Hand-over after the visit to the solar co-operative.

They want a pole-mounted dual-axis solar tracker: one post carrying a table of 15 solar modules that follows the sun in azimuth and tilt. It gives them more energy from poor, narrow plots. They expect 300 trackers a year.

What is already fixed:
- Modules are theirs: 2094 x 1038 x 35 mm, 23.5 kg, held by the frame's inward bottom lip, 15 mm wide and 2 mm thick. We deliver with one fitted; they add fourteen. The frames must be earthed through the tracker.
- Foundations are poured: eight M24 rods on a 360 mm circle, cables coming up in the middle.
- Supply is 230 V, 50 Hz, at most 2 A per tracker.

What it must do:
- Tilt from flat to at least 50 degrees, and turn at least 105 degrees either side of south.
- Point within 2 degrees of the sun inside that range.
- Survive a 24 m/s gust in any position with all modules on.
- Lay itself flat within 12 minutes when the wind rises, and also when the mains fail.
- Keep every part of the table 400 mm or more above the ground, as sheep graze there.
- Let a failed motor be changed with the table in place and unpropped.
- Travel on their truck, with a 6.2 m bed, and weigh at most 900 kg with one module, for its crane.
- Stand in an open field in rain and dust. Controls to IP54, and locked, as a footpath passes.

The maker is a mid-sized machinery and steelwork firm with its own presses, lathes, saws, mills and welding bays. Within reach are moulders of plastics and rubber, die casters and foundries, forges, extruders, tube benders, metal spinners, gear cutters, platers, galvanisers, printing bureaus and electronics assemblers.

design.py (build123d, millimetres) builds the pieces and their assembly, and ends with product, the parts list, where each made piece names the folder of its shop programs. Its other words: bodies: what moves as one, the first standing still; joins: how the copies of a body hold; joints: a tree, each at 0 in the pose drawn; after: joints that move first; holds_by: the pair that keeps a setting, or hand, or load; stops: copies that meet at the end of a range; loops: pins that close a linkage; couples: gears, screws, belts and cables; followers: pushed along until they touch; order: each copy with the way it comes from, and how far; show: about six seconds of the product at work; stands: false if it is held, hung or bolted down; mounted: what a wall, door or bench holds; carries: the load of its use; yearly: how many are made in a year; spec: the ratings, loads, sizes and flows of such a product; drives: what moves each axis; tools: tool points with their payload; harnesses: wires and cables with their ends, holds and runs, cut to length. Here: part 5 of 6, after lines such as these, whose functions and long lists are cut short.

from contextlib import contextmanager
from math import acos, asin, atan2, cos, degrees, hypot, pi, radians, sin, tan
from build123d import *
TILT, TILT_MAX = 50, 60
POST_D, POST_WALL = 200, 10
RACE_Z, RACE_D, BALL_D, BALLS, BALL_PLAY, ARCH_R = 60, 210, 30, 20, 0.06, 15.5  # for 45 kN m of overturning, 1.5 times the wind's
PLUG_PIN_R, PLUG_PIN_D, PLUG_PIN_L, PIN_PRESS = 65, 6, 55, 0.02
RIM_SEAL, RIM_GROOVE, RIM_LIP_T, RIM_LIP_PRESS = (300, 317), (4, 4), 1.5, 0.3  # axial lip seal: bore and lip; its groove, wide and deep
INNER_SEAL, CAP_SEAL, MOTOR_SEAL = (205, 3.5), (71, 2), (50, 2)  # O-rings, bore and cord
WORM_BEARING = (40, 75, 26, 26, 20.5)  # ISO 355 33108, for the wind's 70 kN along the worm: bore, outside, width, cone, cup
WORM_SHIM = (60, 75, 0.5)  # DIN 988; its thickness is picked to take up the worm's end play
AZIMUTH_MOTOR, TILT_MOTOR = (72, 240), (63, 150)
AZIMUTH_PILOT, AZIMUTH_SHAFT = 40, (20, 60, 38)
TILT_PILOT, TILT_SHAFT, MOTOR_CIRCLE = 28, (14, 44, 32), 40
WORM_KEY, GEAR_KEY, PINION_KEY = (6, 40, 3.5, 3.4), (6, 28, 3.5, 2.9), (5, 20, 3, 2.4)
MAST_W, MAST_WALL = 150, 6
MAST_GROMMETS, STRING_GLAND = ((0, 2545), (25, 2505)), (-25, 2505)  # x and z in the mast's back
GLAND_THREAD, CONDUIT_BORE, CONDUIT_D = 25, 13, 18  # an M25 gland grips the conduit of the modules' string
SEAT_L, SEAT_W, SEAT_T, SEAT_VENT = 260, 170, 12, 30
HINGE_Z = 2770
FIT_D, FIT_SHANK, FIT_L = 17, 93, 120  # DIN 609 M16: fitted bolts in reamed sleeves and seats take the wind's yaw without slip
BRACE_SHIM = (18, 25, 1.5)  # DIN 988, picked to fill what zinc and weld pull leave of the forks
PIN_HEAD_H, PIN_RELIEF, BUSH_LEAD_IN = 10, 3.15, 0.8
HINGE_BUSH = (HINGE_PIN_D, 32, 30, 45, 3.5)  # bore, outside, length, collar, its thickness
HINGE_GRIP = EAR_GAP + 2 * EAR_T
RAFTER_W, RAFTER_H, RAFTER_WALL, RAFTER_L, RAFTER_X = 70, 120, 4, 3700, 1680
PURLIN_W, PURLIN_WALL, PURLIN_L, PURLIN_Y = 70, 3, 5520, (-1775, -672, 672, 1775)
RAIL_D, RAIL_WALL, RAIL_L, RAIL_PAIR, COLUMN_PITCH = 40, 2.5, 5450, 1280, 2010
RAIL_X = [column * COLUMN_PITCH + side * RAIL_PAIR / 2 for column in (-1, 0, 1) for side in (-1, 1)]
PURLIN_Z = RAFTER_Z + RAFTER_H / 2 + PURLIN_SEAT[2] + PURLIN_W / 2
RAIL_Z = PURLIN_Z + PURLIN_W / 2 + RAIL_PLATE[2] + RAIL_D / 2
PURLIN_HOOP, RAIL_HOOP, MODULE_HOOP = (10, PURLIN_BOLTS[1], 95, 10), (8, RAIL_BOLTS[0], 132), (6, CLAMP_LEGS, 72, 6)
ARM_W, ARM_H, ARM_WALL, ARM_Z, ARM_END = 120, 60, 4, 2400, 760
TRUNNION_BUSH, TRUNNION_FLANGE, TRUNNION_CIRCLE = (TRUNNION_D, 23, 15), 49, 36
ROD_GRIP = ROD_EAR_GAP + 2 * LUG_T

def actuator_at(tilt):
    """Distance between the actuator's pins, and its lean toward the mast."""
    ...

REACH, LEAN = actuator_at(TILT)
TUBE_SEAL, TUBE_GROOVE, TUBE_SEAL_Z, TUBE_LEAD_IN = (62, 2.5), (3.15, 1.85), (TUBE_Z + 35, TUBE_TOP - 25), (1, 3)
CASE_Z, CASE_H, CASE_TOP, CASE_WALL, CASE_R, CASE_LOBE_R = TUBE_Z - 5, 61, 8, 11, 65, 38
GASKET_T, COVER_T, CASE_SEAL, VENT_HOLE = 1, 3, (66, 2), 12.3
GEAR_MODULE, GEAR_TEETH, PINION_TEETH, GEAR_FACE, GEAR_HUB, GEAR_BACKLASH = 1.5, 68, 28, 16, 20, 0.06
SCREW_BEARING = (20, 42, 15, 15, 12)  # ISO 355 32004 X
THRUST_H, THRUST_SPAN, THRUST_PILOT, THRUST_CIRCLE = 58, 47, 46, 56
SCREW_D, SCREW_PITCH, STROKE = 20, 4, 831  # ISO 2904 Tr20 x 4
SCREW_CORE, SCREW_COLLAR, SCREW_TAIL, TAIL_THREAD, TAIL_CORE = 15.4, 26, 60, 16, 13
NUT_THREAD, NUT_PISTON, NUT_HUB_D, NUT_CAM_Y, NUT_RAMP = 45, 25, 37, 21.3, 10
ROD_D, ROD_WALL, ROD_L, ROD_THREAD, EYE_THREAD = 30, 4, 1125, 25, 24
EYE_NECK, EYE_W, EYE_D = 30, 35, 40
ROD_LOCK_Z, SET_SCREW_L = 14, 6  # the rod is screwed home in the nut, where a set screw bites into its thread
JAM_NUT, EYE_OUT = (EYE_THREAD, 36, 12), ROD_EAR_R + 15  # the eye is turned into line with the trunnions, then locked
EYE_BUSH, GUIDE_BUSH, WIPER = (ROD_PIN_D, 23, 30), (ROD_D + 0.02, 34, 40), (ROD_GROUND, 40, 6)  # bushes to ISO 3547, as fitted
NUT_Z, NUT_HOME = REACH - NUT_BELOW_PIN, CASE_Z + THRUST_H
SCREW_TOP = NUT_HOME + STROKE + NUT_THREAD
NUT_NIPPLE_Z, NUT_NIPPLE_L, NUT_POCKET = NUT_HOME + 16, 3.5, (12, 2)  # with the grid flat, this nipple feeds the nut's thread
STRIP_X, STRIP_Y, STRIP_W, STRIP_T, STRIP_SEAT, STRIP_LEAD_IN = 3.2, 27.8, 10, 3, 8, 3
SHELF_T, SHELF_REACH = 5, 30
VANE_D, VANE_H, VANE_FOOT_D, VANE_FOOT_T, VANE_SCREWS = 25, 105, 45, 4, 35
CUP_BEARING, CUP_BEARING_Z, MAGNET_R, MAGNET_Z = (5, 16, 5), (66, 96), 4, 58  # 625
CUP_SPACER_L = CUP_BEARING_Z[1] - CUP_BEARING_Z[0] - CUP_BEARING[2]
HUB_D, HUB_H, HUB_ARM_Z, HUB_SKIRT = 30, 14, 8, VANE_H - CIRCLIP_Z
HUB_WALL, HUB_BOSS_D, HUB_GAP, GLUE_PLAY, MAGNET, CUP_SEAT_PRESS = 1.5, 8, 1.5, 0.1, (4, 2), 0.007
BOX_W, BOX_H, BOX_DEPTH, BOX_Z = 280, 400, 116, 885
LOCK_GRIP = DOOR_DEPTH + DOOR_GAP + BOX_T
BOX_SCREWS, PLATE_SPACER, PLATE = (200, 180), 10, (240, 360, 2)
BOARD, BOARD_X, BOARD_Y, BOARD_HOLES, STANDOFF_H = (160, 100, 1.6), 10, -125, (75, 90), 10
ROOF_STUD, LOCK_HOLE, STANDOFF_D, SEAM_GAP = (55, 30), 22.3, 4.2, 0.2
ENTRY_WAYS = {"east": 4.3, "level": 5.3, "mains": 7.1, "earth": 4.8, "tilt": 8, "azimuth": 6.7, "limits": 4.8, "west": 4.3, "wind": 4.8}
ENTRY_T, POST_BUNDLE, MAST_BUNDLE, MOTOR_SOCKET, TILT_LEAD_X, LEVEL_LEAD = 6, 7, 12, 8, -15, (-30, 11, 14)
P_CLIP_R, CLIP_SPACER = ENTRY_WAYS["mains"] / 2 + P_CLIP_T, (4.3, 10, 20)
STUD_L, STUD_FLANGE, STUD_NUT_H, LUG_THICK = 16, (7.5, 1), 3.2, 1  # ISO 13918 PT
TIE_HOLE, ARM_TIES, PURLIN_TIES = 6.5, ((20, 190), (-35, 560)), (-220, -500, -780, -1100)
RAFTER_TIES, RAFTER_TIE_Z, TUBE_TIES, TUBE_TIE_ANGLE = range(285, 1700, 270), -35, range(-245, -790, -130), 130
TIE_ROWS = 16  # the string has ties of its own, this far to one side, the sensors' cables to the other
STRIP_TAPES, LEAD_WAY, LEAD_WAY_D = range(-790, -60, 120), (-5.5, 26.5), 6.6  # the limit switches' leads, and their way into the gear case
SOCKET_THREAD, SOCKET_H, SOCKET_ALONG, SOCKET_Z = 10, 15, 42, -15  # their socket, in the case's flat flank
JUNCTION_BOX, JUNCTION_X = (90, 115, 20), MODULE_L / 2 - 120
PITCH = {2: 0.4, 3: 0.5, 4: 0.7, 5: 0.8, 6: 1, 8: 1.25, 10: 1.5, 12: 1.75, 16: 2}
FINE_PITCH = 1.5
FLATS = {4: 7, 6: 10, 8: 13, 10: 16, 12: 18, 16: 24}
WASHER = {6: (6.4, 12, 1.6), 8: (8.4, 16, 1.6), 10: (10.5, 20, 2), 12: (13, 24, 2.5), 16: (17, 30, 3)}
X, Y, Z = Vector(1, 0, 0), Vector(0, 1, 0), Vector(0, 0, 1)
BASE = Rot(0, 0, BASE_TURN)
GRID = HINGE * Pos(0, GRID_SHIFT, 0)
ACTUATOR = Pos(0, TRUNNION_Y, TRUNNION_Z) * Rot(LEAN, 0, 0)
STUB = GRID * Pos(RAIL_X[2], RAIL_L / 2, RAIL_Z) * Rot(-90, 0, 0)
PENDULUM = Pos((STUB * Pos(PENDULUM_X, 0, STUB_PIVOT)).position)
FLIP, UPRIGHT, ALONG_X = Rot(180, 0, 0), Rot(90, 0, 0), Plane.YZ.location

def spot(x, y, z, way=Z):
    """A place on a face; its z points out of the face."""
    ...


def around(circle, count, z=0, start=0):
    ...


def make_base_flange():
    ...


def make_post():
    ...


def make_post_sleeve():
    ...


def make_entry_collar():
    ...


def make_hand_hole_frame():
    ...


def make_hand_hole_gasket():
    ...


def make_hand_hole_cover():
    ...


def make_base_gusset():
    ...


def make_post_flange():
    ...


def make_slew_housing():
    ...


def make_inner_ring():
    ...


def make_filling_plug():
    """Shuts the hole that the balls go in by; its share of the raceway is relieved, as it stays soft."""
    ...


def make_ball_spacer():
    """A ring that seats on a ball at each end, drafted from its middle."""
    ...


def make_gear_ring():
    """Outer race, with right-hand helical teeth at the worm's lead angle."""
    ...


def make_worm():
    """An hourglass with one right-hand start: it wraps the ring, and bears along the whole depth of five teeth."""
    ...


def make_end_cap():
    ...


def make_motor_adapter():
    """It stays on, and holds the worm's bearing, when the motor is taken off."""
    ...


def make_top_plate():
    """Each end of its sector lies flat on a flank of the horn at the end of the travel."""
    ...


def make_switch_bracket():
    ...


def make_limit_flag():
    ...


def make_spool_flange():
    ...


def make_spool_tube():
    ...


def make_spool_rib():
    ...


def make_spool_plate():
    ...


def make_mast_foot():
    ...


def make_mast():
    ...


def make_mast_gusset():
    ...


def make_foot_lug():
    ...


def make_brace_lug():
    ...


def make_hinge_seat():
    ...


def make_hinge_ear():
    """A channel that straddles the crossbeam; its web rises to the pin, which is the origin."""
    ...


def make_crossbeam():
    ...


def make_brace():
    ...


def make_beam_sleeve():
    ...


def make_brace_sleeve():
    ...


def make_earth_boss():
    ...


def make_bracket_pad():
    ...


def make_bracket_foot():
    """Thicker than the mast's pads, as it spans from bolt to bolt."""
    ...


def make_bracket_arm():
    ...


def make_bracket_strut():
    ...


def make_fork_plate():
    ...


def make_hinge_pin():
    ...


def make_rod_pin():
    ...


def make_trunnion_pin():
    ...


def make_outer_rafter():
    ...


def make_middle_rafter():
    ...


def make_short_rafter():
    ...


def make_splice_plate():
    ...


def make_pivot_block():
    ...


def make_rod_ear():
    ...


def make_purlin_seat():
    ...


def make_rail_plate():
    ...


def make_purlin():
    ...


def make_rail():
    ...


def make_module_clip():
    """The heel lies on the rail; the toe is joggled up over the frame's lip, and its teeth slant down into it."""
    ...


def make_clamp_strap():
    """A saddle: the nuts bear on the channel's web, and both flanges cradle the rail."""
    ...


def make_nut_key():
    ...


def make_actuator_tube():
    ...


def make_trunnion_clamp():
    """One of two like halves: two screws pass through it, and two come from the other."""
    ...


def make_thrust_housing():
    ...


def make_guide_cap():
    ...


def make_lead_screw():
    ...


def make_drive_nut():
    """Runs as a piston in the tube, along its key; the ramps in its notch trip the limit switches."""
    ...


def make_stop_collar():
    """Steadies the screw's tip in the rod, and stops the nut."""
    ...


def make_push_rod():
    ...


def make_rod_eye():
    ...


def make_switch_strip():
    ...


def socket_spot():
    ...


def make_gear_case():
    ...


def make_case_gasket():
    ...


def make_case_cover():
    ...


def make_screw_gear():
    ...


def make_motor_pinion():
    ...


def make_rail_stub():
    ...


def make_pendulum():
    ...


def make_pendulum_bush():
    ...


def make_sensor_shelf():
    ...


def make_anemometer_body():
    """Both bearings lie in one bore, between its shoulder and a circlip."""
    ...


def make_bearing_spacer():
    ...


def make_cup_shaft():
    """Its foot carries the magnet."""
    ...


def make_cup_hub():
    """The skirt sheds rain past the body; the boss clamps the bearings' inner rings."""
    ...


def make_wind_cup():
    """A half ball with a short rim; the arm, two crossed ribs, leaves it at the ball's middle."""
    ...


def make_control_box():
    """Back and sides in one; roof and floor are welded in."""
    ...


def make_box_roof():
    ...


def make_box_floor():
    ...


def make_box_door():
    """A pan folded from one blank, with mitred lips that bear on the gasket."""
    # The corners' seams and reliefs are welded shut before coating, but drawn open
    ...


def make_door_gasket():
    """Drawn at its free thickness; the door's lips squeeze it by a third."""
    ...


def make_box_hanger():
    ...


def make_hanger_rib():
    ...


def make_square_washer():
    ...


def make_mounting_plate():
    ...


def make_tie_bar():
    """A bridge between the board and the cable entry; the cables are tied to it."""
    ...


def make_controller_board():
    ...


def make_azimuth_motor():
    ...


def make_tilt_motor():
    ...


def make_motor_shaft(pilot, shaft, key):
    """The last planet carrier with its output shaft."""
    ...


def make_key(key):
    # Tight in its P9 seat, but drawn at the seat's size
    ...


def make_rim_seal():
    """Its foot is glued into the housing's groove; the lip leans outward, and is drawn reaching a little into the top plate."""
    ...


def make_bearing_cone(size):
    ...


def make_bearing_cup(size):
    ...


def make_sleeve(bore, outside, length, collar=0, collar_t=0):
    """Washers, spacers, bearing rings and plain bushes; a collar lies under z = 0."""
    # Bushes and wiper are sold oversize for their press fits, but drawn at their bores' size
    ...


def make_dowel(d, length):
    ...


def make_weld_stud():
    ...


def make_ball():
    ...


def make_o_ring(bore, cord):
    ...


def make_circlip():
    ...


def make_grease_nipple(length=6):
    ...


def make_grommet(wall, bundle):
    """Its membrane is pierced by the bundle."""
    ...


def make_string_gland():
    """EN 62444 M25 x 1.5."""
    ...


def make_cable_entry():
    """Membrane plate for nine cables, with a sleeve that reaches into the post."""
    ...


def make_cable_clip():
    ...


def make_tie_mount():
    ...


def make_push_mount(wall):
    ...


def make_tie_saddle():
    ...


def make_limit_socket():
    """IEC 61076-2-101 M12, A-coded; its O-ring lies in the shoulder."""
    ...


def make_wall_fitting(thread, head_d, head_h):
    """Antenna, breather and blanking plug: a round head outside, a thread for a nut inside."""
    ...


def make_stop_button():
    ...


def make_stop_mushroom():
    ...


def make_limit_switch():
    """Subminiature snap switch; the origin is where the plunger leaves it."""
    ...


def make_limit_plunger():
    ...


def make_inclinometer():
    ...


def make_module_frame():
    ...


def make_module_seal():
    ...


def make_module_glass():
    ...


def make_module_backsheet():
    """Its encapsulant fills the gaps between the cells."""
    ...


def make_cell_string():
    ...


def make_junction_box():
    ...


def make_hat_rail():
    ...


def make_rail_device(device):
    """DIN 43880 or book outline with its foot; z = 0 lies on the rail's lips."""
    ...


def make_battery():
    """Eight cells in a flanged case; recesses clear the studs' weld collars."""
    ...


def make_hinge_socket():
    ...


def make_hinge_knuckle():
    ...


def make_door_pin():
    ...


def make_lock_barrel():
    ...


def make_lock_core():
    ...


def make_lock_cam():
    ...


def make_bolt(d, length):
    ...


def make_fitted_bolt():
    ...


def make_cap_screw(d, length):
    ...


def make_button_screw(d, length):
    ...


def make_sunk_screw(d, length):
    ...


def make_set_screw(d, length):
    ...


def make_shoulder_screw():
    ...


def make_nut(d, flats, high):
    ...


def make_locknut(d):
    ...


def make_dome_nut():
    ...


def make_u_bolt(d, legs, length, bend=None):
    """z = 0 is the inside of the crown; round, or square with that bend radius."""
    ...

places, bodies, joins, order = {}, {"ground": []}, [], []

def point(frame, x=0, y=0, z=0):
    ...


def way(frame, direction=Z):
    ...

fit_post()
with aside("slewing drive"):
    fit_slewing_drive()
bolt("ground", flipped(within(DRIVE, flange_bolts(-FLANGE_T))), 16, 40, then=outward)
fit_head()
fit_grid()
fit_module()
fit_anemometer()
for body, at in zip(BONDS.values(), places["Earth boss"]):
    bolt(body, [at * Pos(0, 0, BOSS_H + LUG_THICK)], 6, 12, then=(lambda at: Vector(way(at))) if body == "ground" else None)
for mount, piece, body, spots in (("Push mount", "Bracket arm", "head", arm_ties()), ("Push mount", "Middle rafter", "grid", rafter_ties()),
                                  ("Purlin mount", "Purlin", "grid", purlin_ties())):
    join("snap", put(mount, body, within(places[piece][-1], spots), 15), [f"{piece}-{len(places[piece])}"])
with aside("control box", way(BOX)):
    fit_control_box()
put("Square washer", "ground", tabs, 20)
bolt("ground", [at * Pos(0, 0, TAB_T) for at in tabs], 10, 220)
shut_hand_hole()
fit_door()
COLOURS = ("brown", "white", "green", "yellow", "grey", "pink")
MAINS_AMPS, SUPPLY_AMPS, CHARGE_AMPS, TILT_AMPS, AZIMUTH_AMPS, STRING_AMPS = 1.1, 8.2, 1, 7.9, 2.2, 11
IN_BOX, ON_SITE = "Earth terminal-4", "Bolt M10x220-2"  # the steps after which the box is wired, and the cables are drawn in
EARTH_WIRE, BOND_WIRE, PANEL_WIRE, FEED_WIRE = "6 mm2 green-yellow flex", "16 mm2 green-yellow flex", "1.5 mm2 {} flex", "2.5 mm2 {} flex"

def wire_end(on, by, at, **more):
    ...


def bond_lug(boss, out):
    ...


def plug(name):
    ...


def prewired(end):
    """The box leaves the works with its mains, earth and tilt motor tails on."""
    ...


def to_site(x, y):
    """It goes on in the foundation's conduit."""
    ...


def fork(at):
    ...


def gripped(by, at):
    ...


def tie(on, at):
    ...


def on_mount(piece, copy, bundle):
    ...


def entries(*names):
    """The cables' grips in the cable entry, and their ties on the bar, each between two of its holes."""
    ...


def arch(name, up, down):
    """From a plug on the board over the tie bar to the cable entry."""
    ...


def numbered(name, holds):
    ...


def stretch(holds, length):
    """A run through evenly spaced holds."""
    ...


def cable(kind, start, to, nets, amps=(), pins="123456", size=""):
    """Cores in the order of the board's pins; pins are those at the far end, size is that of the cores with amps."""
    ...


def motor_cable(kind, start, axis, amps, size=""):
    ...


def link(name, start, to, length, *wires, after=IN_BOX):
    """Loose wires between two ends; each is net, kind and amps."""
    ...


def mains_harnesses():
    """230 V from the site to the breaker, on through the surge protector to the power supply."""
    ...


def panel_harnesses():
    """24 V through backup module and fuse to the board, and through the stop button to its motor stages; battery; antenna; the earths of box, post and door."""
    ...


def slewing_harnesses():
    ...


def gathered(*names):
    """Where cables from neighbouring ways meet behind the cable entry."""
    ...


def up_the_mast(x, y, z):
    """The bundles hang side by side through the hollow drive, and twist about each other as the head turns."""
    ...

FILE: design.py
def actuator_harnesses():
    """The socket's leads pass over the gear and up the switch strip, in the nut's notch; both cables run along bracket arm and tube."""
    socket, case, nets = places["Limit socket"][0], places["Gear case"][0], ["FLAT", "GND", "STEEP", "GND"]
    tapes = numbered("tape", [{"by": "tape", "on": "Switch strip-1", **fork(ACTUATOR * Pos(STRIP_X - 1.7, STRIP_Y, z))} for z in STRIP_TAPES])
    saddles = numbered("tube", [on_mount("Tie saddle", k + 1, MAST_BUNDLE) for k in range(len(TUBE_TIES) - 1)])
    inlet = (socket_spot() * Pos(0, 0, -CASE_WALL - 10)).position
    across = Vector(*LEAD_WAY) - Vector(inlet.X, inlet.Y)
    loop = [point(ACTUATOR, x, STRIP_Y + y, STRIP_TAPES[0] + z) for x, y, z in ((1.5, 0, 18), (-7, 2.5, 18), (-7, 2.5, -5), (0, 0, -28))]
    roof = case * spot(inlet.X + across.X / 2, inlet.Y + across.Y / 2, -CASE_TOP - 1.7, across)
    return [
        {"name": "Limit switches", "after": "Cap screw M2x10-4",
         "ends": {"socket": wire_end("Limit socket-1", "lead", socket * Pos(0, 0, -SOCKET_THREAD) * FLIP, row=way(socket, X), pitch=1.5),
                  **{name: wire_end(f"Limit switch-{k + 1}", "solder", places["Limit switch"][k] * at, row=way(ACTUATOR, Y), pitch=4)
                     for k, (name, at) in enumerate((("flat", Pos(0, STRIP_W / 2, 15)), ("steep", Pos(0, STRIP_W / 2, -5) * FLIP)))}},
         "holds": {"roof": {"by": "glue", "on": "Gear case-1", **fork(roof)}, **tapes},
         "runs": [{"via": via, "dressed": True} for via in (
             ["socket", 28, "roof", 156, *[point(case, *LEAD_WAY, z) for z in (-CASE_TOP - 1.7, THRUST_H + 30)], *stretch(tapes, 120), 50, "steep"],
             ["tape 1", 90, *loop, "flat"])],
         "wires": [[net, f"socket.{k + 1}", to, f"0.25 mm2 {COLOURS[k]}", 0.02] for k, (net, to) in enumerate(zip(nets, ("flat.1", "flat.2", "steep.1", "steep.2")))]},
        {"name": "Actuator", "after": ON_SITE,
         "ends": {"tilt": prewired(plug("tilt")), "limits": plug("limits"),
                  "motor": wire_end("Tilt motor-1", "M12 power 6", places["Tilt motor"][0] * Pos(TILT_LEAD_X, 0, -TILT_MOTOR[1] - MOTOR_SOCKET) * FLIP),
                  "socket": wire_end("Limit socket-1", "M12 4", socket * Pos(0, 0, SOCKET_H), exit=way(ACTUATOR))},
         "holds": {**entries("tilt", "limits"), "fork": gathered("tilt", "limits"), "grommet": gripped("Mast grommet-2", places["Mast grommet"][1]),
                   **numbered("arm", [on_mount("Push mount", k, MAST_BUNDLE) for k in (1, 2)]), **saddles,
                   "tube foot": on_mount("Tie saddle", len(TUBE_TIES), ENTRY_WAYS["limits"])},
         "runs": [[*arch("tilt", 81, 130), 51, "fork"], [*arch("limits", 84, 108), 52, "fork"],
                  {"via": ["fork", 1680, point(BASE, 30, 0, 1060), *up_the_mast(30, 0, MAST_GROMMETS[1][1])], "cover": "braid"}, ["grommet", 145, "arm 1", 380, "arm 2"],
                  ["arm 2", 565, [-105, 740, ARM_Z + 10], point(ACTUATOR, -75, 0, -140), *stretch(saddles, 131), 95, "motor"],
                  [list(saddles)[-1], 131, "tube foot", 188, "socket"]],
         "cables": [motor_cable("6x0.5 robot cable", "tilt", "TILT", TILT_AMPS, " 1.5 mm2"), cable("4x0.25 robot cable", "limits", "socket", nets)]},
    ]


def rafter_row(row, bundle):
    """Holds and run of the sensors' (0) or the string's (1) ties on the middle rafter."""
    holds = numbered("rafter", [on_mount("Push mount", len(ARM_TIES) + row * len(RAFTER_TIES) + k + 1, bundle) for k in range(len(RAFTER_TIES))])
    first, *side, last = holds
    low, high = [point(GRID, (RAFTER_W / 2 + 7) * (1 - 2 * row), y, 18) for y in (450, 1470)]
    return holds, [first, 282, low, *stretch(side, 271), 282, high, last]


def grid_harnesses():
    """Inclinometer and anemometer, tied to the middle rafter, mostly on its side, and to the backs of top purlin and third rail; bonding wires bridge both axes."""
    under_purlin, top = PURLIN_Z - PURLIN_W / 2, PURLIN_Y[-1]
    rafter, along_rafter = rafter_row(0, ENTRY_WAYS["wind"])
    rafter["rafter 1"] = on_mount("Push mount", len(ARM_TIES) + 1, 9)
    purlin = numbered("purlin", [on_mount("Purlin mount", len(PURLIN_TIES) + k, ENTRY_WAYS["wind"]) for k in (1, 2)])
    rail = numbered("rail", [tie("Rail-3", GRID * spot(RAIL_X[2], y, RAIL_Z - (RAIL_D + ENTRY_WAYS["wind"]) / 2, Y)) for y in (1980, 2280, 2580)])
    return [
        {"name": "Grid", "after": ON_SITE,
         "ends": {"level": plug("level"), "wind": plug("wind"), "post": bond_lug("post, upper", [0, 0, 1]), "arm": bond_lug("arm", [0, -1, 0]),
                  "inclinometer": wire_end("Inclinometer-1", "M8 5", places["Inclinometer"][0] * spot(*LEVEL_LEAD, -X)),
                  "anemometer": wire_end("Hall switch-1", "M8 4", places["Hall switch"][0] * Pos(0, 0, 70))},
         "holds": {**entries("level", "wind"), "fork": gathered("level", "wind"),
                   "grommet": gripped("Mast grommet-1", places["Mast grommet"][0]), **rafter, **purlin, **rail},
         "runs": [[*arch("level", 90, 116), 49, "fork"], [*arch("wind", 86, 110), 49, "fork"],
                  {"via": ["fork", 1715, point(BASE, -30, 14, 1060), *up_the_mast(-12, 28, MAST_GROMMETS[0][1])], "cover": "braid"},
                  ["post", 1430, *up_the_mast(12, -24, MAST_GROMMETS[0][1]), 280, "arm"],
                  ["grommet", 535, [20, 200, 2660], [20, 130, 2810], "rafter 1"], ["rafter 1", 160, point(GRID, -35, 345, 22), "inclinometer"],
                  [*along_rafter, 380, point(GRID, -70, top + 5, 45), "purlin 1", 282, "purlin 2", 280, point(GRID, -575, top + 75, under_purlin - 5),
                   *stretch(rail, 301), 345, point(STUB, 30, 55, 0), point(PENDULUM, 45, -10, -70), "anemometer"]],
         "cables": [cable("4x0.25 screened robot cable", "level", "inclinometer", ["V_TILT", "RS485_A", "RS485_B", "GND"], pins="12435"),
                    cable("3x0.25 screened robot cable", "wind", "anemometer", ["V_WIND", "WIND", "GND"], pins="1432")],
         "wires": [["PE", "post.1", "arm.1", BOND_WIRE]]},
        link("Hinge earth", bond_lug("crossbeam", [0, 1, 0]), bond_lug("rafter", way(GRID, -Z)), [480, [130, 170, HINGE_Z]], ("PE", BOND_WIRE), after=ON_SITE),
    ]


def string_harnesses():
    """The modules' string, in double-insulated EN 50618 cable for 1500 V: a way of its own, and a conduit from the rafter down to the foundation."""
    under_purlin, row = PURLIN_Z - PURLIN_W / 2, PURLIN_Y[-1] - TIE_ROWS
    rafter, along_rafter = rafter_row(1, 11)
    rafter["rafter 1"] = on_mount("Push mount", len(ARM_TIES) + len(RAFTER_TIES) + 1, CONDUIT_D)
    purlin = numbered("purlin", [on_mount("Purlin mount", k, 11) for k in (1, 2, 3)])
    poles = {"plus": (1, "PV+", "red"), "minus": (-1, "PV-", "black")}

    def couplers(out, other):
        spots = {pole: GRID * spot(-950, row + 12 * side, under_purlin - 11, out) for pole, (side, *_) in poles.items()}
        return {pole: {"by": "MC4", "at": point(at), "out": way(at), "body": "grid", "mates": f"{other}.{pole}",
                       "keyed": "plug for plus, socket for minus", "fitted_in_place": True} for pole, at in spots.items()}

    def string(to):
        return [{"kind": "1x4 solar flex cable", "d": 5.7, "from": pole, "to": to, "cores": [[net, "1", str(k), colour, STRING_AMPS]]}
                for k, (pole, (_, net, colour)) in enumerate(poles.items(), 1)]

    return [
        {"name": "String", "after": ON_SITE,
         "ends": {"site": to_site(-20, -30), **couplers(X, "Module leads")},
         "holds": {"grommet": gripped("String gland-1", places["String gland"][0] * Pos(0, 0, 9)), **rafter, **purlin},
         "runs": [{"via": ["site", 2575, point(BASE, -28, -28, BOX_Z), *up_the_mast(-22, -22, STRING_GLAND[1]), 595, [-40, 230, 2640], [-20, 140, 2810], "rafter 1"],
                   "cover": f"conduit {CONDUIT_BORE}"},
                  [*along_rafter, 325, point(GRID, -95, row - 15, 42), "purlin 1", 282, "purlin 2", 284, point(GRID, RAIL_X[2], row, under_purlin - 14), "purlin 3"],
                  ["purlin 3", 132, "plus"], ["purlin 3", 132, "minus"]],
         "cables": string("site")},
        {"name": "Module leads", "after": ON_SITE,
         "ends": {"junction": wire_end("Junction box-1", "lead", places["Junction box"][0] * spot(0, -JUNCTION_BOX[1] / 2, -JUNCTION_BOX[2] / 2, -Y), row=way(GRID, X), pitch=20),
                  **couplers(-X, "String")},
         "holds": {"tie": on_mount("Purlin mount", 4, 11)},
         "runs": [["junction", 445, point(GRID, -1185, row + 70, under_purlin), "tie"], ["tie", 112, "plus"], ["tie", 112, "minus"]],
         "cables": string("junction")},
    ]


harnesses = [*mains_harnesses(), *panel_harnesses(), *slewing_harnesses(), *actuator_harnesses(), *grid_harnesses(), *string_harnesses()]


def copies(name, piece):
    return [at * piece for at in places[name]]


if __name__ == "__main__":
    assembly = Compound(children=[
        *copies("Base flange", make_base_flange()),  # Base flange
        *copies("Post", make_post()),  # Post
        *copies("Base gusset", make_base_gusset()),  # Base gusset
        *copies("Post sleeve", make_post_sleeve()),  # Post sleeve
        *copies("Entry collar", make_entry_collar()),  # Entry collar
        *copies("Hand hole frame", make_hand_hole_frame()),  # Hand hole frame
        *copies("Hand hole gasket", make_hand_hole_gasket()),  # Hand hole gasket
        *copies("Hand hole cover", make_hand_hole_cover()),  # Hand hole cover
        *copies("Post flange", make_post_flange()),  # Post flange
        *copies("Post grommet", make_grommet(POST_WALL + 2, POST_BUNDLE)),  # Post grommet
        *copies("Slew housing", make_slew_housing()),  # Slew housing
        *copies("Gear ring", make_gear_ring()),  # Gear ring
        *copies("Inner ring", make_inner_ring()),  # Inner ring
        *copies("Inner seal", make_o_ring(*INNER_SEAL)),  # Inner seal
        *copies("Ball spacer", make_ball_spacer()),  # Ball spacer
        *copies("Ball", make_ball()),  # Ball
        *copies("Filling plug", make_filling_plug()),  # Filling plug
        *copies("Plug pin", make_dowel(PLUG_PIN_D, PLUG_PIN_L)),  # Plug pin
        *copies("Cap screw M16x90", make_cap_screw(16, 90)),  # Cap screw M16x90
        *copies("Worm", make_worm()),  # Worm
        *copies("Worm bearing cone", make_bearing_cone(WORM_BEARING)),  # Worm bearing cone
        *copies("Worm bearing cup", make_bearing_cup(WORM_BEARING)),  # Worm bearing cup
        *copies("Worm shim", make_sleeve(*WORM_SHIM)),  # Worm shim
        *copies("End cap", make_end_cap()),  # End cap
        *copies("Cap seal", make_o_ring(*CAP_SEAL)),  # Cap seal
        *copies("Cap screw M10x30", make_cap_screw(10, 30)),  # Cap screw M10x30
        *copies("Azimuth motor", make_azimuth_motor()),  # Azimuth motor
        *copies("Azimuth motor shaft", make_motor_shaft(AZIMUTH_PILOT, AZIMUTH_SHAFT, WORM_KEY)),  # Azimuth motor shaft
        *copies("Worm key", make_key(WORM_KEY)),  # Worm key
        *copies("Motor seal", make_o_ring(*MOTOR_SEAL)),  # Motor seal
        *copies("Motor adapter", make_motor_adapter()),  # Motor adapter
        *copies("Grease nipple", make_grease_nipple()),  # Grease nipple
        *copies("Rim seal", make_rim_seal()),  # Rim seal
        *copies("Top plate", make_top_plate()),  # Top plate
        *copies("Sunk screw M6x20", make_sunk_screw(6, 20)),  # Sunk screw M6x20
        *copies("Switch bracket", make_switch_bracket()),  # Switch bracket
        *copies("Button screw M5x10", make_button_screw(5, 10)),  # Button screw M5x10
        *copies("Proximity switch", make_dowel(12, 60)),  # Proximity switch
        *copies("Thin nut M12x1", make_nut(12, 18, 6)),  # Thin nut M12x1
        *copies("Limit flag", make_limit_flag()),  # Limit flag
        *copies("Washer M16", make_sleeve(*WASHER[16])),  # Washer M16
        *copies("Bolt M16x40", make_bolt(16, 40)),  # Bolt M16x40
        *copies("Spool flange", make_spool_flange()),  # Spool flange
        *copies("Spool tube", make_spool_tube()),  # Spool tube
        *copies("Spool plate", make_spool_plate()),  # Spool plate
        *copies("Spool rib", make_spool_rib()),  # Spool rib
        *copies("Washer M12", make_sleeve(*WASHER[12])),  # Washer M12
        *copies("Bolt M12x45", make_bolt(12, 45)),  # Bolt M12x45
        *copies("Bolt M12x55", make_bolt(12, 55)),  # Bolt M12x55
        *copies("Mast foot", make_mast_foot()),  # Mast foot
        *copies("Mast", make_mast()),  # Mast
        *copies("Mast gusset", make_mast_gusset()),  # Mast gusset
        *copies("Foot lug", make_foot_lug()),  # Foot lug
        *copies("Bracket pad", make_bracket_pad()),  # Bracket pad
        *copies("Hinge seat", make_hinge_seat()),  # Hinge seat
        *copies("Hinge ear", make_hinge_ear()),  # Hinge ear
        *copies("Bolt M16x35", make_bolt(16, 35)),  # Bolt M16x35
        *copies("Mast grommet", make_grommet(MAST_WALL, MAST_BUNDLE)),  # Mast grommet
        *copies("String gland", make_string_gland()),  # String gland
        *copies("Vent stopper", make_dowel(SEAT_VENT, SEAT_T)),  # Vent stopper
        *copies("Crossbeam", make_crossbeam()),  # Crossbeam
        *copies("Beam sleeve", make_beam_sleeve()),  # Beam sleeve
        *copies("Brace lug", make_brace_lug()),  # Brace lug
        *copies("Fitted bolt", make_fitted_bolt()),  # Fitted bolt
        *copies("Locknut M12", make_locknut(12)),  # Locknut M12
        *copies("Brace", make_brace()),  # Brace
        *copies("Brace sleeve", make_brace_sleeve()),  # Brace sleeve
        *copies("Brace shim", make_sleeve(*BRACE_SHIM)),  # Brace shim
        *copies("Bolt M16x90", make_bolt(16, 90)),  # Bolt M16x90
        *copies("Locknut M16", make_locknut(16)),  # Locknut M16
        *copies("Bracket arm", make_bracket_arm()),  # Bracket arm
        *copies("Bracket strut", make_bracket_strut()),  # Bracket strut
        *copies("Bracket foot", make_bracket_foot()),  # Bracket foot
        *copies("Fork plate", make_fork_plate()),  # Fork plate
        *copies("Bolt M16x70", make_bolt(16, 70)),  # Bolt M16x70
        *copies("Outer rafter", make_outer_rafter()),  # Outer rafter
        *copies("Splice plate", make_splice_plate()),  # Splice plate
        *copies("Purlin seat", make_purlin_seat()),  # Purlin seat
        *copies("Pivot block", make_pivot_block()),  # Pivot block
        *copies("Hinge bush", make_sleeve(*HINGE_BUSH)),  # Hinge bush
        *copies("Hinge pin", make_hinge_pin()),  # Hinge pin
        *copies("Short rafter", make_short_rafter()),  # Short rafter
        *copies("Middle rafter", make_middle_rafter()),  # Middle rafter
        *copies("Rod ear", make_rod_ear()),  # Rod ear
        *copies("Thrust housing", make_thrust_housing()),  # Thrust housing
        *copies("Tube seal", make_o_ring(*TUBE_SEAL)),  # Tube seal
        *copies("Screw bearing cone", make_bearing_cone(SCREW_BEARING)),  # Screw bearing cone
        *copies("Screw bearing cup", make_bearing_cup(SCREW_BEARING)),  # Screw bearing cup
        *copies("Lead screw", make_lead_screw()),  # Lead screw
        *copies("Gear key", make_key(GEAR_KEY)),  # Gear key
        *copies("Case seal", make_o_ring(*CASE_SEAL)),  # Case seal
        *copies("Gear case", make_gear_case()),  # Gear case
        *copies("Cap screw M6x20", make_cap_screw(6, 20)),  # Cap screw M6x20
        *copies("Tilt motor", make_tilt_motor()),  # Tilt motor
        *copies("Tilt motor shaft", make_motor_shaft(TILT_PILOT, TILT_SHAFT, PINION_KEY)),  # Tilt motor shaft
        *copies("Key", make_key(PINION_KEY)),  # Key
        *copies("Cap screw M5x16", make_cap_screw(5, 16)),  # Cap screw M5x16
        *copies("Motor pinion", make_motor_pinion()),  # Motor pinion
        *copies("Set screw M5x6", make_set_screw(5, SET_SCREW_L)),  # Set screw M5x6
        *copies("Screw gear", make_screw_gear()),  # Screw gear
        *copies("Case gasket", make_case_gasket()),  # Case gasket
        *copies("Case cover", make_case_cover()),  # Case cover
        *copies("Vent plug", make_wall_fitting(12, 17, 6)),  # Vent plug
        *copies("Cap screw M4x12", make_cap_screw(4, 12)),  # Cap screw M4x12
        *copies("Drive nut", make_drive_nut()),  # Drive nut
        *copies("Stop collar", make_stop_collar()),  # Stop collar
        *copies("Cap screw M8x30", make_cap_screw(8, 30)),  # Cap screw M8x30
        *copies("Push rod", make_push_rod()),  # Push rod
        *copies("Switch strip", make_switch_strip()),  # Switch strip
        *copies("Limit switch", make_limit_switch()),  # Limit switch
        *copies("Limit plunger", make_limit_plunger()),  # Limit plunger
        *copies("Cap screw M2x10", make_cap_screw(2, 10)),  # Cap screw M2x10
        *copies("Actuator tube", make_actuator_tube()),  # Actuator tube
        *copies("Nut key", make_nut_key()),  # Nut key
        *copies("Sunk screw M5x12", make_sunk_screw(5, 12)),  # Sunk screw M5x12
        *copies("Guide cap", make_guide_cap()),  # Guide cap
        *copies("Guide bush", make_sleeve(*GUIDE_BUSH)),  # Guide bush
        *copies("Rod wiper", make_sleeve(*WIPER)),  # Rod wiper
        *copies("Button screw M8x12", make_button_screw(8, 12)),  # Button screw M8x12
        *copies("Limit socket", make_limit_socket()),  # Limit socket
        *copies("Short nipple", make_grease_nipple(NUT_NIPPLE_L)),  # Short nipple
        *copies("Tie saddle", make_tie_saddle()),  # Tie saddle
        *copies("Rod eye", make_rod_eye()),  # Rod eye
        *copies("Eye bush", make_sleeve(*EYE_BUSH)),  # Eye bush
        *copies("Thin nut M24x1.5", make_nut(*JAM_NUT)),  # Thin nut M24x1.5
        *copies("Trunnion clamp", make_trunnion_clamp()),  # Trunnion clamp
        *copies("Trunnion bush", make_sleeve(*TRUNNION_BUSH)),  # Trunnion bush
        *copies("Cap screw M10x45", make_cap_screw(10, 45)),  # Cap screw M10x45
        *copies("Trunnion pin", make_trunnion_pin()),  # Trunnion pin
        *copies("Rod pin", make_rod_pin()),  # Rod pin
        *copies("Inclinometer", make_inclinometer()),  # Inclinometer
        *copies("Purlin", make_purlin()),  # Purlin
        *copies("Purlin U-bolt", make_u_bolt(*PURLIN_HOOP)),  # Purlin U-bolt
        *copies("Locknut M10", make_locknut(10)),  # Locknut M10
        *copies("Rail plate", make_rail_plate()),  # Rail plate
        *copies("Rail", make_rail()),  # Rail
        *copies("Rail U-bolt", make_u_bolt(*RAIL_HOOP)),  # Rail U-bolt
        *copies("Locknut M8", make_locknut(8)),  # Locknut M8
        *copies("Module clip", make_module_clip()),  # Module clip
        *copies("Module U-bolt", make_u_bolt(*MODULE_HOOP)),  # Module U-bolt
        *copies("Module frame", make_module_frame()),  # Module frame
        *copies("Module backsheet", make_module_backsheet()),  # Module backsheet
        *copies("Cell string", make_cell_string()),  # Cell string
        *copies("Module glass", make_module_glass()),  # Module glass
        *copies("Module seal", make_module_seal()),  # Module seal
        *copies("Junction box", make_junction_box()),  # Junction box
        *copies("Clamp strap", make_clamp_strap()),  # Clamp strap
        *copies("Locknut M6", make_locknut(6)),  # Locknut M6
        *copies("Rail stub", make_rail_stub()),  # Rail stub
        *copies("Washer M6", make_sleeve(*WASHER[6])),  # Washer M6
        *copies("Bolt M6x55", make_bolt(6, 55)),  # Bolt M6x55
        *copies("Pendulum", make_pendulum()),  # Pendulum
        *copies("Pendulum bush", make_pendulum_bush()),  # Pendulum bush
        *copies("Sensor shelf", make_sensor_shelf()),  # Sensor shelf
        *copies("Hall switch", make_dowel(8, 70)),  # Hall switch
        *copies("Thin nut M8x1", make_nut(8, 13, 4)),  # Thin nut M8x1
        *copies("Anemometer body", make_anemometer_body()),  # Anemometer body
        *copies("Cup bearing inner", make_sleeve(5, 8.5, 5)),  # Cup bearing inner
        *copies("Cup bearing outer", make_sleeve(8.6, 16, 5)),  # Cup bearing outer
        *copies("Shaft spacer", make_sleeve(5.1, HUB_BOSS_D, CUP_SPACER_L)),  # Shaft spacer
        *copies("Bearing spacer", make_bearing_spacer()),  # Bearing spacer
        *copies("Circlip", make_circlip()),  # Circlip
        *copies("Cup shaft", make_cup_shaft()),  # Cup shaft
        *copies("Magnet", make_dowel(*MAGNET)),  # Magnet
        *copies("Cup hub", make_cup_hub()),  # Cup hub
        *copies("Dome nut", make_dome_nut()),  # Dome nut
        *copies("Wind cup", make_wind_cup()),  # Wind cup
        *copies("Shoulder screw", make_shoulder_screw()),  # Shoulder screw
        *copies("Earth boss", make_earth_boss()),  # Earth boss
        *copies("Bolt M6x12", make_bolt(6, 12)),  # Bolt M6x12
        *copies("Push mount", make_push_mount(ARM_WALL)),  # Push mount
        *copies("Purlin mount", make_push_mount(PURLIN_WALL)),  # Purlin mount
        *copies("Control box", make_control_box()),  # Control box
        *copies("Hinge socket", make_hinge_socket()),  # Hinge socket
        *copies("Box roof", make_box_roof()),  # Box roof
        *copies("Box floor", make_box_floor()),  # Box floor
        *copies("Roof stud", make_weld_stud()),  # Roof stud
        *copies("Cable entry", make_cable_entry()),  # Cable entry
        *copies("Box hanger", make_box_hanger()),  # Box hanger
        *copies("Hanger rib", make_hanger_rib()),  # Hanger rib
        *copies("Plate spacer", make_sleeve(8.4, 16, PLATE_SPACER)),  # Plate spacer
        *copies("Mounting plate", make_mounting_plate()),  # Mounting plate
        *copies("Standoff", make_sleeve(3, STANDOFF_D, STANDOFF_H)),  # Standoff
        *copies("Earth stud", make_dowel(6, 20)),  # Earth stud
        *copies("Tie mount", make_tie_mount()),  # Tie mount
        *copies("Controller board", make_controller_board()),  # Controller board
        *copies("Cap screw M3x8", make_cap_screw(3, 8)),  # Cap screw M3x8
        *copies("Hat rail", make_hat_rail()),  # Hat rail
        *copies("Button screw M4x8", make_button_screw(4, 8)),  # Button screw M4x8
        *copies("Tie bar", make_tie_bar()),  # Tie bar
        *copies("Clip spacer", make_sleeve(*CLIP_SPACER)),  # Clip spacer
        *copies("Cable clip", make_cable_clip()),  # Cable clip
        *copies("Cap screw M4x25", make_cap_screw(4, 25)),  # Cap screw M4x25
        *copies("Button screw M8x25", make_button_screw(8, 25)),  # Button screw M8x25
        *copies("Stop button", make_stop_button()),  # Stop button
        *copies("Stop mushroom", make_stop_mushroom()),  # Stop mushroom
        *copies("Antenna", make_wall_fitting(12, 46, 15)),  # Antenna
        *copies("Breather", make_wall_fitting(16, 24, 14)),  # Breather
        *copies("Blanking plug", make_wall_fitting(16, 22, 5)),  # Blanking plug
        *copies("Ring nut M22", make_nut(22, 27, 5)),  # Ring nut M22
        *copies("Ring nut M16", make_nut(16, 22, 5)),  # Ring nut M16
        *copies("Fuse holder", make_rail_device("Fuse holder")),  # Fuse holder
        *copies("Backup module", make_rail_device("Backup module")),  # Backup module
        *copies("Power supply", make_rail_device("Power supply")),  # Power supply
        *copies("Surge protector", make_rail_device("Surge protector")),  # Surge protector
        *copies("Circuit breaker", make_rail_device("Circuit breaker")),  # Circuit breaker
        *copies("Earth terminal", make_rail_device("Earth terminal")),  # Earth terminal
        *copies("Box door", make_box_door()),  # Box door
        *copies("Hinge knuckle", make_hinge_knuckle()),  # Hinge knuckle
        *copies("Door stud", make_weld_stud()),  # Door stud
        *copies("Battery", make_battery()),  # Battery
        *copies("Thin nut M6", make_nut(6, FLATS[6], STUD_NUT_H)),  # Thin nut M6
        *copies("Door gasket", make_door_gasket()),  # Door gasket
        *copies("Lock barrel", make_lock_barrel()),  # Lock barrel
        *copies("Lock core", make_lock_core()),  # Lock core
        *copies("Lock cam", make_lock_cam()),  # Lock cam
        *copies("Door pin", make_door_pin()),  # Door pin
        *copies("Square washer", make_square_washer()),  # Square washer
        *copies("Washer M10", make_sleeve(*WASHER[10])),  # Washer M10
        *copies("Bolt M10x16", make_bolt(10, 16)),  # Bolt M10x16
        *copies("Bolt M10x220", make_bolt(10, 220)),  # Bolt M10x220
    ])


def made(name, material, finish, **more):
    return {name: {"folder": name.lower().replace(" ", "_"), "material": material, "finish": finish, **more}}


def bought(name, what, material=None, finish=None, grams=None, **more):
    given = {"bought": what, "material": material, "finish": finish, "grams": grams, **more}
    return {name: {word: value for word, value in given.items() if value is not None}}


def thread(male, d, pitch, start, end, at=Pos()):
    return {"male": male, "d": d, "pitch": pitch, "from": point(at, z=start), "to": point(at, z=end)}


def leg_threads(d, legs, length):
    return [thread(True, d, PITCH[d], 30 - length, -length, at) for at in around(legs, 2)]


def tilted(tilt):
    """The rod's travel for that tilt; the anemometer stays plumb."""
    return {"stroke": round(actuator_at(tilt)[0] - REACH, 1), "plumb": TILT - tilt}


S355, S235, C45, CRMO, ALUMINIUM = "structural steel S355", "mild steel S235", "steel C45", "alloy steel 42CrMo4", "aluminium 6061-T6"
ZINC, BLUE, DEEP_BLUE, BLACK, ANODISED = "zinc steel", "#3558d4 paint", "#1c56b4 paint", "black paint", "black anodised aluminium"
STEELWORK = ["Base flange", "Post", "Base gusset", "Post flange", "Spool flange", "Spool tube", "Spool plate", "Spool rib", "Mast foot", "Mast",
             "Mast gusset", "Foot lug", "Bracket pad", "Hinge seat", "Crossbeam", "Brace lug", "Brace", "Bracket arm", "Bracket strut",
             "Outer rafter", "Middle rafter", "Short rafter", "Splice plate", "Purlin seat", "Pivot block", "Rod ear", "Purlin", "Rail",
             "Beam sleeve", "Brace sleeve", "Earth boss", "Post sleeve", "Entry collar", "Hand hole frame", "Bracket foot"]
STANDARDS = {"Bolt": "ISO4017 {} 8.8", "Washer": "ISO7089 {}", "Thin nut": "ISO4035 {}", "Cap screw": "ISO4762 {} 10.9",
             "Button screw": "ISO7380 {}", "Sunk screw": "ISO10642 {}", "Set screw": "ISO4026 {}"}
AZIMUTH_UNIT = "DC gear motor 24 V 53 W, 990:1, 120 N m at 1.7 rpm, flange, shaft 20, two Hall channels, M12 connector, IP65"
TILT_UNIT = "DC gear motor 24 V 190 W, 56:1, 22 N m at 52 rpm, two Hall channels, M12 connector, IP65"
MODULE_UNIT = "PV module 450 W, 72 cells, 2094 x 1038 x 35"
LIMIT_UNIT, STOP_UNIT = "sealed subminiature snap switch 30 V 2 A, long-travel pin plunger, solder tags", "emergency stop button 22 mm, latching, 24 V 10 A"
HINGE_UNIT, LOCK_UNIT = "weld-on hinge 13 x 80 with drive pin, 120 degrees", "quarter-turn cam lock M22 with key"
MOTOR_THREADS = [thread(False, 5, PITCH[5], 0, -14, at) for at in around(MOTOR_CIRCLE, 4, 0, 45)]
STROKE_IN = NUT_HOME - NUT_Z
RAILS = [f"Rail-{k + 1}" for k in range(len(RAIL_X))]

product = {
    "name": "Dual-axis solar tracker",
    "yearly": 300,
    "pieces": {
        **{name: entry for piece in STEELWORK for name, entry in made(piece, S355, ZINC).items()},
        **made("Hand hole cover", S235, ZINC),

        **made("Hand hole gasket", "rubber EPDM", "black rubber"),
        **made("Hinge ear", S235, ZINC),
        **made("Fork plate", S355, ZINC),
        **made("Hinge pin", C45, ZINC, threads=[thread(True, 16, 2, -HINGE_GRIP - PIN_RELIEF, -HINGE_GRIP - 28)]),
        **made("Rod pin", C45, ZINC, threads=[thread(True, 12, 1.75, -ROD_GRIP - PIN_RELIEF, -ROD_GRIP - 21)]),
        **made("Trunnion pin", C45, ZINC),
        **made("Rail plate", S355, ZINC),
        **made("Module clip", S355, ZINC),
        **made("Clamp strap", S355, ZINC),
        **bought("Fitted bolt", f"hexagon fitted bolt DIN 609 M16x{FIT_L} 10.9, zinc flake", "steel", ZINC, 245, threads=[thread(True, 16, PITCH[16], -FIT_SHANK, -FIT_L)]),
        **bought("Brace shim", "shim ring DIN 988 {}x{}x{}".format(*BRACE_SHIM), "stainless steel 304", "stainless steel", 3),
        # Slewing drive
        **made("Slew housing", "ductile iron", BLUE),
        **made("Inner ring", CRMO, "steel"),
        **made("Gear ring", CRMO, "steel"),
        **made("Filling plug", CRMO, "steel"),
        **made("Ball spacer", "PA6", "white plastic"),
        **made("Worm", CRMO, "steel"),
        **made("End cap", S355, BLUE),
        **made("Motor adapter", S355, BLACK),
        **made("Top plate", S355, BLUE),
        **made("Switch bracket", S235, ZINC),
        **made("Limit flag", S235, ZINC),
        **bought("Ball", f"BALL {BALL_D}"),
        **bought("Plug pin", f"ISO2338 {PLUG_PIN_D}x{PLUG_PIN_L}"),
        **bought("Worm bearing cone", "tapered roller bearing 33108", "bearing steel 100Cr6", "steel", 335),
        **bought("Worm bearing cup", "tapered roller bearing 33108", "bearing steel 100Cr6", "steel", 170),
        **bought("Worm shim", "shim ring DIN 988 {}x{}x{}".format(*WORM_SHIM), "steel", "steel", 4),
        **bought("Rim seal", f"axial lip seal for slewing rings, bore {RIM_SEAL[0]}", "rubber NBR", "black rubber", 35),
        **bought("Inner seal", "ORING {}x{}".format(*INNER_SEAL)),
        **bought("Cap seal", "ORING {}x{}".format(*CAP_SEAL)),
        **bought("Motor seal", "ORING {}x{}".format(*MOTOR_SEAL)),
        **bought("Grease nipple", "grease nipple DIN 71412 A M8x1", "steel", ZINC, 5, threads=[thread(True, 8, 1, 0, -6)]),
        **bought("Azimuth motor", AZIMUTH_UNIT, "steel", BLACK, 4300),
        **bought("Azimuth motor shaft", AZIMUTH_UNIT, "steel", "steel", 360),
        **bought("Worm key", "parallel key DIN 6885 A 6x6x40", C45, "steel", 11),
        **bought("Proximity switch", "inductive proximity switch M12 x 60, flush, 4 mm, 24 V, PNP, normally closed, IP67", "brass", "nickel", 35, threads=[thread(True, 12, 1, 0, 60)]),
        # Actuator
        **made("Actuator tube", S355, DEEP_BLUE),
        **made("Nut key", C45, "steel"),
        **made("Trunnion clamp", ALUMINIUM, "aluminium"),
        **made("Thrust housing", ALUMINIUM, BLACK),
        **made("Guide cap", ALUMINIUM, "aluminium"),
        **made("Lead screw", CRMO, "steel", threads=[thread(True, SCREW_D, SCREW_PITCH, THRUST_H, SCREW_TOP - CASE_Z),
                                                     thread(True, TAIL_THREAD, PITCH[TAIL_THREAD], -GEAR_HUB - GEAR_FACE - 2, -SCREW_TAIL)]),
        **made("Drive nut", "bronze CuSn12", "bronze", threads=[thread(False, SCREW_D, SCREW_PITCH, 0, NUT_THREAD),
                                                                thread(False, ROD_D, FINE_PITCH, NUT_THREAD + ROD_THREAD, NUT_THREAD)]),
        **made("Stop collar", "bronze CuSn12", "bronze"),
        **made("Push rod", S355, "chrome", threads=[thread(True, ROD_D, FINE_PITCH, 0, ROD_THREAD + 3), thread(False, EYE_THREAD, FINE_PITCH, ROD_L, ROD_L - ROD_THREAD - 4)]),
        **made("Rod eye", C45, ZINC, threads=[thread(True, EYE_THREAD, FINE_PITCH, -EYE_NECK - 3, -EYE_OUT - ROD_THREAD)]),
        **made("Switch strip", ALUMINIUM, "aluminium"),
        **made("Gear case", ALUMINIUM, BLACK),
        **made("Case gasket", "rubber NBR", "black rubber"),
        **made("Case cover", "aluminium 5052-H32", BLACK),
        **made("Screw gear", CRMO, "steel"),
        **made("Motor pinion", CRMO, "steel"),
        **bought("Screw bearing cone", "tapered roller bearing 32004 X", "bearing steel 100Cr6", "steel", 60),
        **bought("Screw bearing cup", "tapered roller bearing 32004 X", "bearing steel 100Cr6", "steel", 35),
        **bought("Tilt motor", TILT_UNIT, "steel", BLACK, 2350, threads=MOTOR_THREADS),
        **bought("Tilt motor shaft", TILT_UNIT, "steel", "steel", 90),
        **bought("Key", "parallel key DIN 6885 A 5x5x20", C45, "steel", 3),
        **bought("Gear key", "parallel key DIN 6885 A 6x6x28", C45, "steel", 8),
        **bought("Limit switch", LIMIT_UNIT, "PBT-GF30", "black plastic", 2),
        **bought("Limit plunger", LIMIT_UNIT, "acetal (POM)", "red plastic", 0.1),
        **bought("Guide bush", "polymer-lined plain bush 30x34x40", "bronze", "bronze", 60),
        **bought("Eye bush", "polymer-lined plain bush 20x23x30", "bronze", "bronze", 24),
        **bought("Trunnion bush", "polymer-lined plain bush 20x23x15", "bronze", "bronze", 12),
        **bought("Hinge bush", "polymer-lined flanged bush 25x32x30", "bronze", "bronze", 105),
        **bought("Rod wiper", "rod wiper 30x40x6", "rubber NBR", "black rubber", 6),
        **bought("Tube seal", "ORING {}x{}".format(*TUBE_SEAL)),
        **bought("Case seal", "ORING {}x{}".format(*CASE_SEAL)),
        **bought("Vent plug", "membrane vent M12x1, IP67", "PA6", "black plastic", 2, threads=[thread(True, 12, 1, 0, -10)]),
        **bought("Short nipple", "grease nipple M8x1, short taper thread", "steel", ZINC, 4, threads=[thread(True, 8, 1, 0, -NUT_NIPPLE_L)]),
        **bought("Limit socket", "panel connector M12, 4 pins, with O-ring and leads, IP67", "brass", "nickel", 12, threads=[thread(True, 12, FINE_PITCH, 0, -SOCKET_THREAD)]),
        **bought("Tie saddle", "adhesive cable tie saddle for tubes", "PA6", "black plastic", 1),
        **bought("Push mount", "push-in cable tie mount, arrowhead for hole 6.5 and wall 4", "PA6", "black plastic", 1),
        **bought("Purlin mount", "push-in cable tie mount, arrowhead for hole 6.5 and wall 3", "PA6", "black plastic", 1),
        # Grid
        **bought("Purlin U-bolt", "square U-bolt M10, 71 x 95", "steel", ZINC, 165, threads=leg_threads(*PURLIN_HOOP[:3])),
        **bought("Rail U-bolt", "round U-bolt M8, 40 x 132", "steel", ZINC, 115, threads=leg_threads(*RAIL_HOOP)),
        **bought("Module U-bolt", "square U-bolt M6, 41 x 72, class 8.8", "steel", ZINC, 41, threads=leg_threads(*MODULE_HOOP[:3])),
        **bought("Inclinometer", "inclinometer 24 V 0.3 W, RS-485, M8 connector, IP67", "aluminium", "dark grey paint", 90),
        **bought("Module frame", MODULE_UNIT, "aluminium 6063-T6", "aluminium", 2600),
        **bought("Module backsheet", MODULE_UNIT, "PET", "white plastic", 2000),
        **bought("Cell string", MODULE_UNIT, "silicon", "#17171b paint", 140),
        **bought("Module glass", MODULE_UNIT, "glass", "clear", 17800),
        **bought("Module seal", MODULE_UNIT, "silicone", "white plastic", 160),
        **bought("Junction box", MODULE_UNIT, "PC", "black plastic", 260),
        # Anemometer
        **made("Rail stub", ALUMINIUM, "aluminium"),
        **made("Pendulum", S235, BLACK),
        **made("Pendulum bush", "acetal (POM)", "black plastic"),
        **made("Sensor shelf", S235, BLACK, threads=[thread(False, 8, 1, 0, SHELF_T, Pos(MAGNET_R, 0))]),
        **made("Anemometer body", ALUMINIUM, ANODISED),
        **made("Bearing spacer", ALUMINIUM, "aluminium"),
        **made("Cup shaft", "stainless steel 303", "stainless steel", threads=[thread(True, 4, 0.7, VANE_H + HUB_H - MAGNET_Z - 1.5, VANE_H + HUB_H - MAGNET_Z + 4)]),
        **made("Cup hub", ALUMINIUM, ANODISED),
        **made("Wind cup", "ASA", "black plastic"),
        **bought("Cup bearing inner", "BEARING 625"),
        **bought("Cup bearing outer", "BEARING 625"),
        **bought("Shaft spacer", "spacer 5.1x8x25", "aluminium", "aluminium", 2),
        **bought("Circlip", "circlip for bores DIN 472 16x1", "stainless spring steel 301", "stainless steel", 0.7, flexible=True),
        **bought("Magnet", "MAGNET 4x2"),
        **bought("Dome nut", "DIN1587 M4"),
        **bought("Hall switch", "Hall switch M8 x 70 with connector, 24 V, IP67", "brass", "nickel", 20, threads=[thread(True, 8, 1, 0, 70)]),
        **bought("Shoulder screw", "shoulder screw ISO 7379 10x40 M8", "stainless steel 304", "stainless steel", 40, threads=[thread(True, 8, 1.25, 0, -13)]),
        # Control box
        **made("Control box", "steel DC01", BLACK),
        **made("Box roof", "steel DC01", BLACK),
        **made("Box floor", "steel DC01", BLACK),
        **made("Box door", "steel DC01", BLACK),
        **made("Door gasket", "foam", "black rubber"),
        **made("Box hanger", S235, ZINC),
        **made("Hanger rib", S235, ZINC),
        **made("Square washer", S235, ZINC),
        **made("Mounting plate", "galvanised steel DX51D", ZINC),
        **made("Tie bar", "galvanised steel DX51D", ZINC),
        **made("Controller board", "FR4", "green plastic"),
        **bought("Plate spacer", "spacer 8.4x16x10", "aluminium", "aluminium", 4),
        **bought("Standoff", "STANDOFF M3x10"),
        **bought("Earth stud", "STUD M6x20"),
        **bought("Door stud", "weld stud ISO 13918 PT M6x16", S235, "steel", 4, threads=[thread(True, 6, 1, STUD_FLANGE[1], STUD_L)]),
        **bought("Roof stud", "weld stud ISO 13918 PT M6x16", S235, "steel", 4, threads=[thread(True, 6, 1, STUD_FLANGE[1], STUD_L)]),
        **bought("Clip spacer", "spacer {}x{}x{}".format(*CLIP_SPACER), "aluminium", "aluminium", 3),
        **bought("Cable clip", "P-clip for cable of 7, screw M4", "PA6", "white plastic", 1),
        **bought("Tie mount", "adhesive cable tie mount 19 x 19", "PA6", "white plastic", 1),
        **bought("Hat rail", "DIN rail 35 x 7.5, slotted", "steel", ZINC, 75),
        **bought("Circuit breaker", "circuit breaker and isolator, 2 poles, 230 V C6, 6 kA", "PA6 V0", "light grey plastic", 230),
        **bought("Surge protector", "surge protector type 2, 275 V, 20 kA", "PA6 V0", "light grey plastic", 220),
        **bought("Power supply", "DIN rail power supply 230 V to 24 V 480 W, book type, full power to 60 C", "aluminium", "aluminium", 900),
        **bought("Backup module", "DIN rail DC UPS 24 V 15 A, regulated, with 1 A LiFePO4 charger and mains-good output", "aluminium", "aluminium", 480),
        **bought("Battery", "LiFePO4 battery pack 25.6 V 3.3 Ah, 12 A, flanged case, with protection, thermistor and 15 A fuse", "PC V0", "dark grey plastic", 880),
        **bought("Fuse holder", "DIN rail fuse holder with 10x38 fuse 10 A", "PA6 V0", "light grey plastic", 65),
        **bought("Earth terminal", "DIN rail earth terminal 6 mm2", "PA6 V0", "green plastic", 25),
        **bought("Stop button", STOP_UNIT, "PA6 V0", "yellow plastic", 35, threads=[thread(True, 22, 1.5, 0, -14)]),
        **bought("Stop mushroom", STOP_UNIT, "PA6 V0", "red plastic", 12),
        **bought("Antenna", "satellite antenna, stud mount M12, 3.3 V", "ASA", "black plastic", 50, threads=[thread(True, 12, 1, 0, -10)]),
        **bought("Breather", "breather and drain plug M16x1.5", "PA6", "black plastic", 5, threads=[thread(True, 16, 1.5, 0, -10)]),
        **bought("Blanking plug", "blanking plug M16x1.5", "PA6", "black plastic", 3, threads=[thread(True, 16, 1.5, 0, -10)]),
        **bought("Ring nut M16", "gland locknut M16x1.5", "PA6", "black plastic", 2, threads=[thread(False, 16, 1.5, 0, 5)]),
        **bought("Ring nut M22", "panel nut M22x1.5", "brass", "nickel", 10, threads=[thread(False, 22, 1.5, 0, 5)]),
        **bought("Hinge socket", HINGE_UNIT, S235, BLACK, 38),
        **bought("Hinge knuckle", HINGE_UNIT, S235, BLACK, 45),
        **bought("Door pin", HINGE_UNIT, "stainless steel 304", "stainless steel", 20),
        **bought("Lock barrel", LOCK_UNIT, "zinc", "chrome", 30, threads=[thread(True, 22, 1.5, 0, 0.2 - LOCK_GRIP)]),
        **bought("Lock core", LOCK_UNIT, "zinc", "chrome", 15, threads=[thread(False, 5, 0.8, 0, 12, Pos(0, 0, -LOCK_GRIP - 2.8))]),
        **bought("Lock cam", "cam 28 for a quarter-turn lock", "steel", ZINC, 14),
        **bought("Cable entry", "membrane cable entry grommet 63, nine ways", "rubber EPDM", "black rubber", 40),
        **bought("Post grommet", "membrane grommet 32 x 12", "rubber EPDM", "black rubber", 7),
        **bought("Mast grommet", "membrane grommet 32 x 6", "rubber EPDM", "black rubber", 5),
        **bought("String gland", "cable gland M25x1.5 for 13 to 18, IP68", "brass", "nickel", 55, threads=[thread(True, GLAND_THREAD, FINE_PITCH, 0, -8)]),
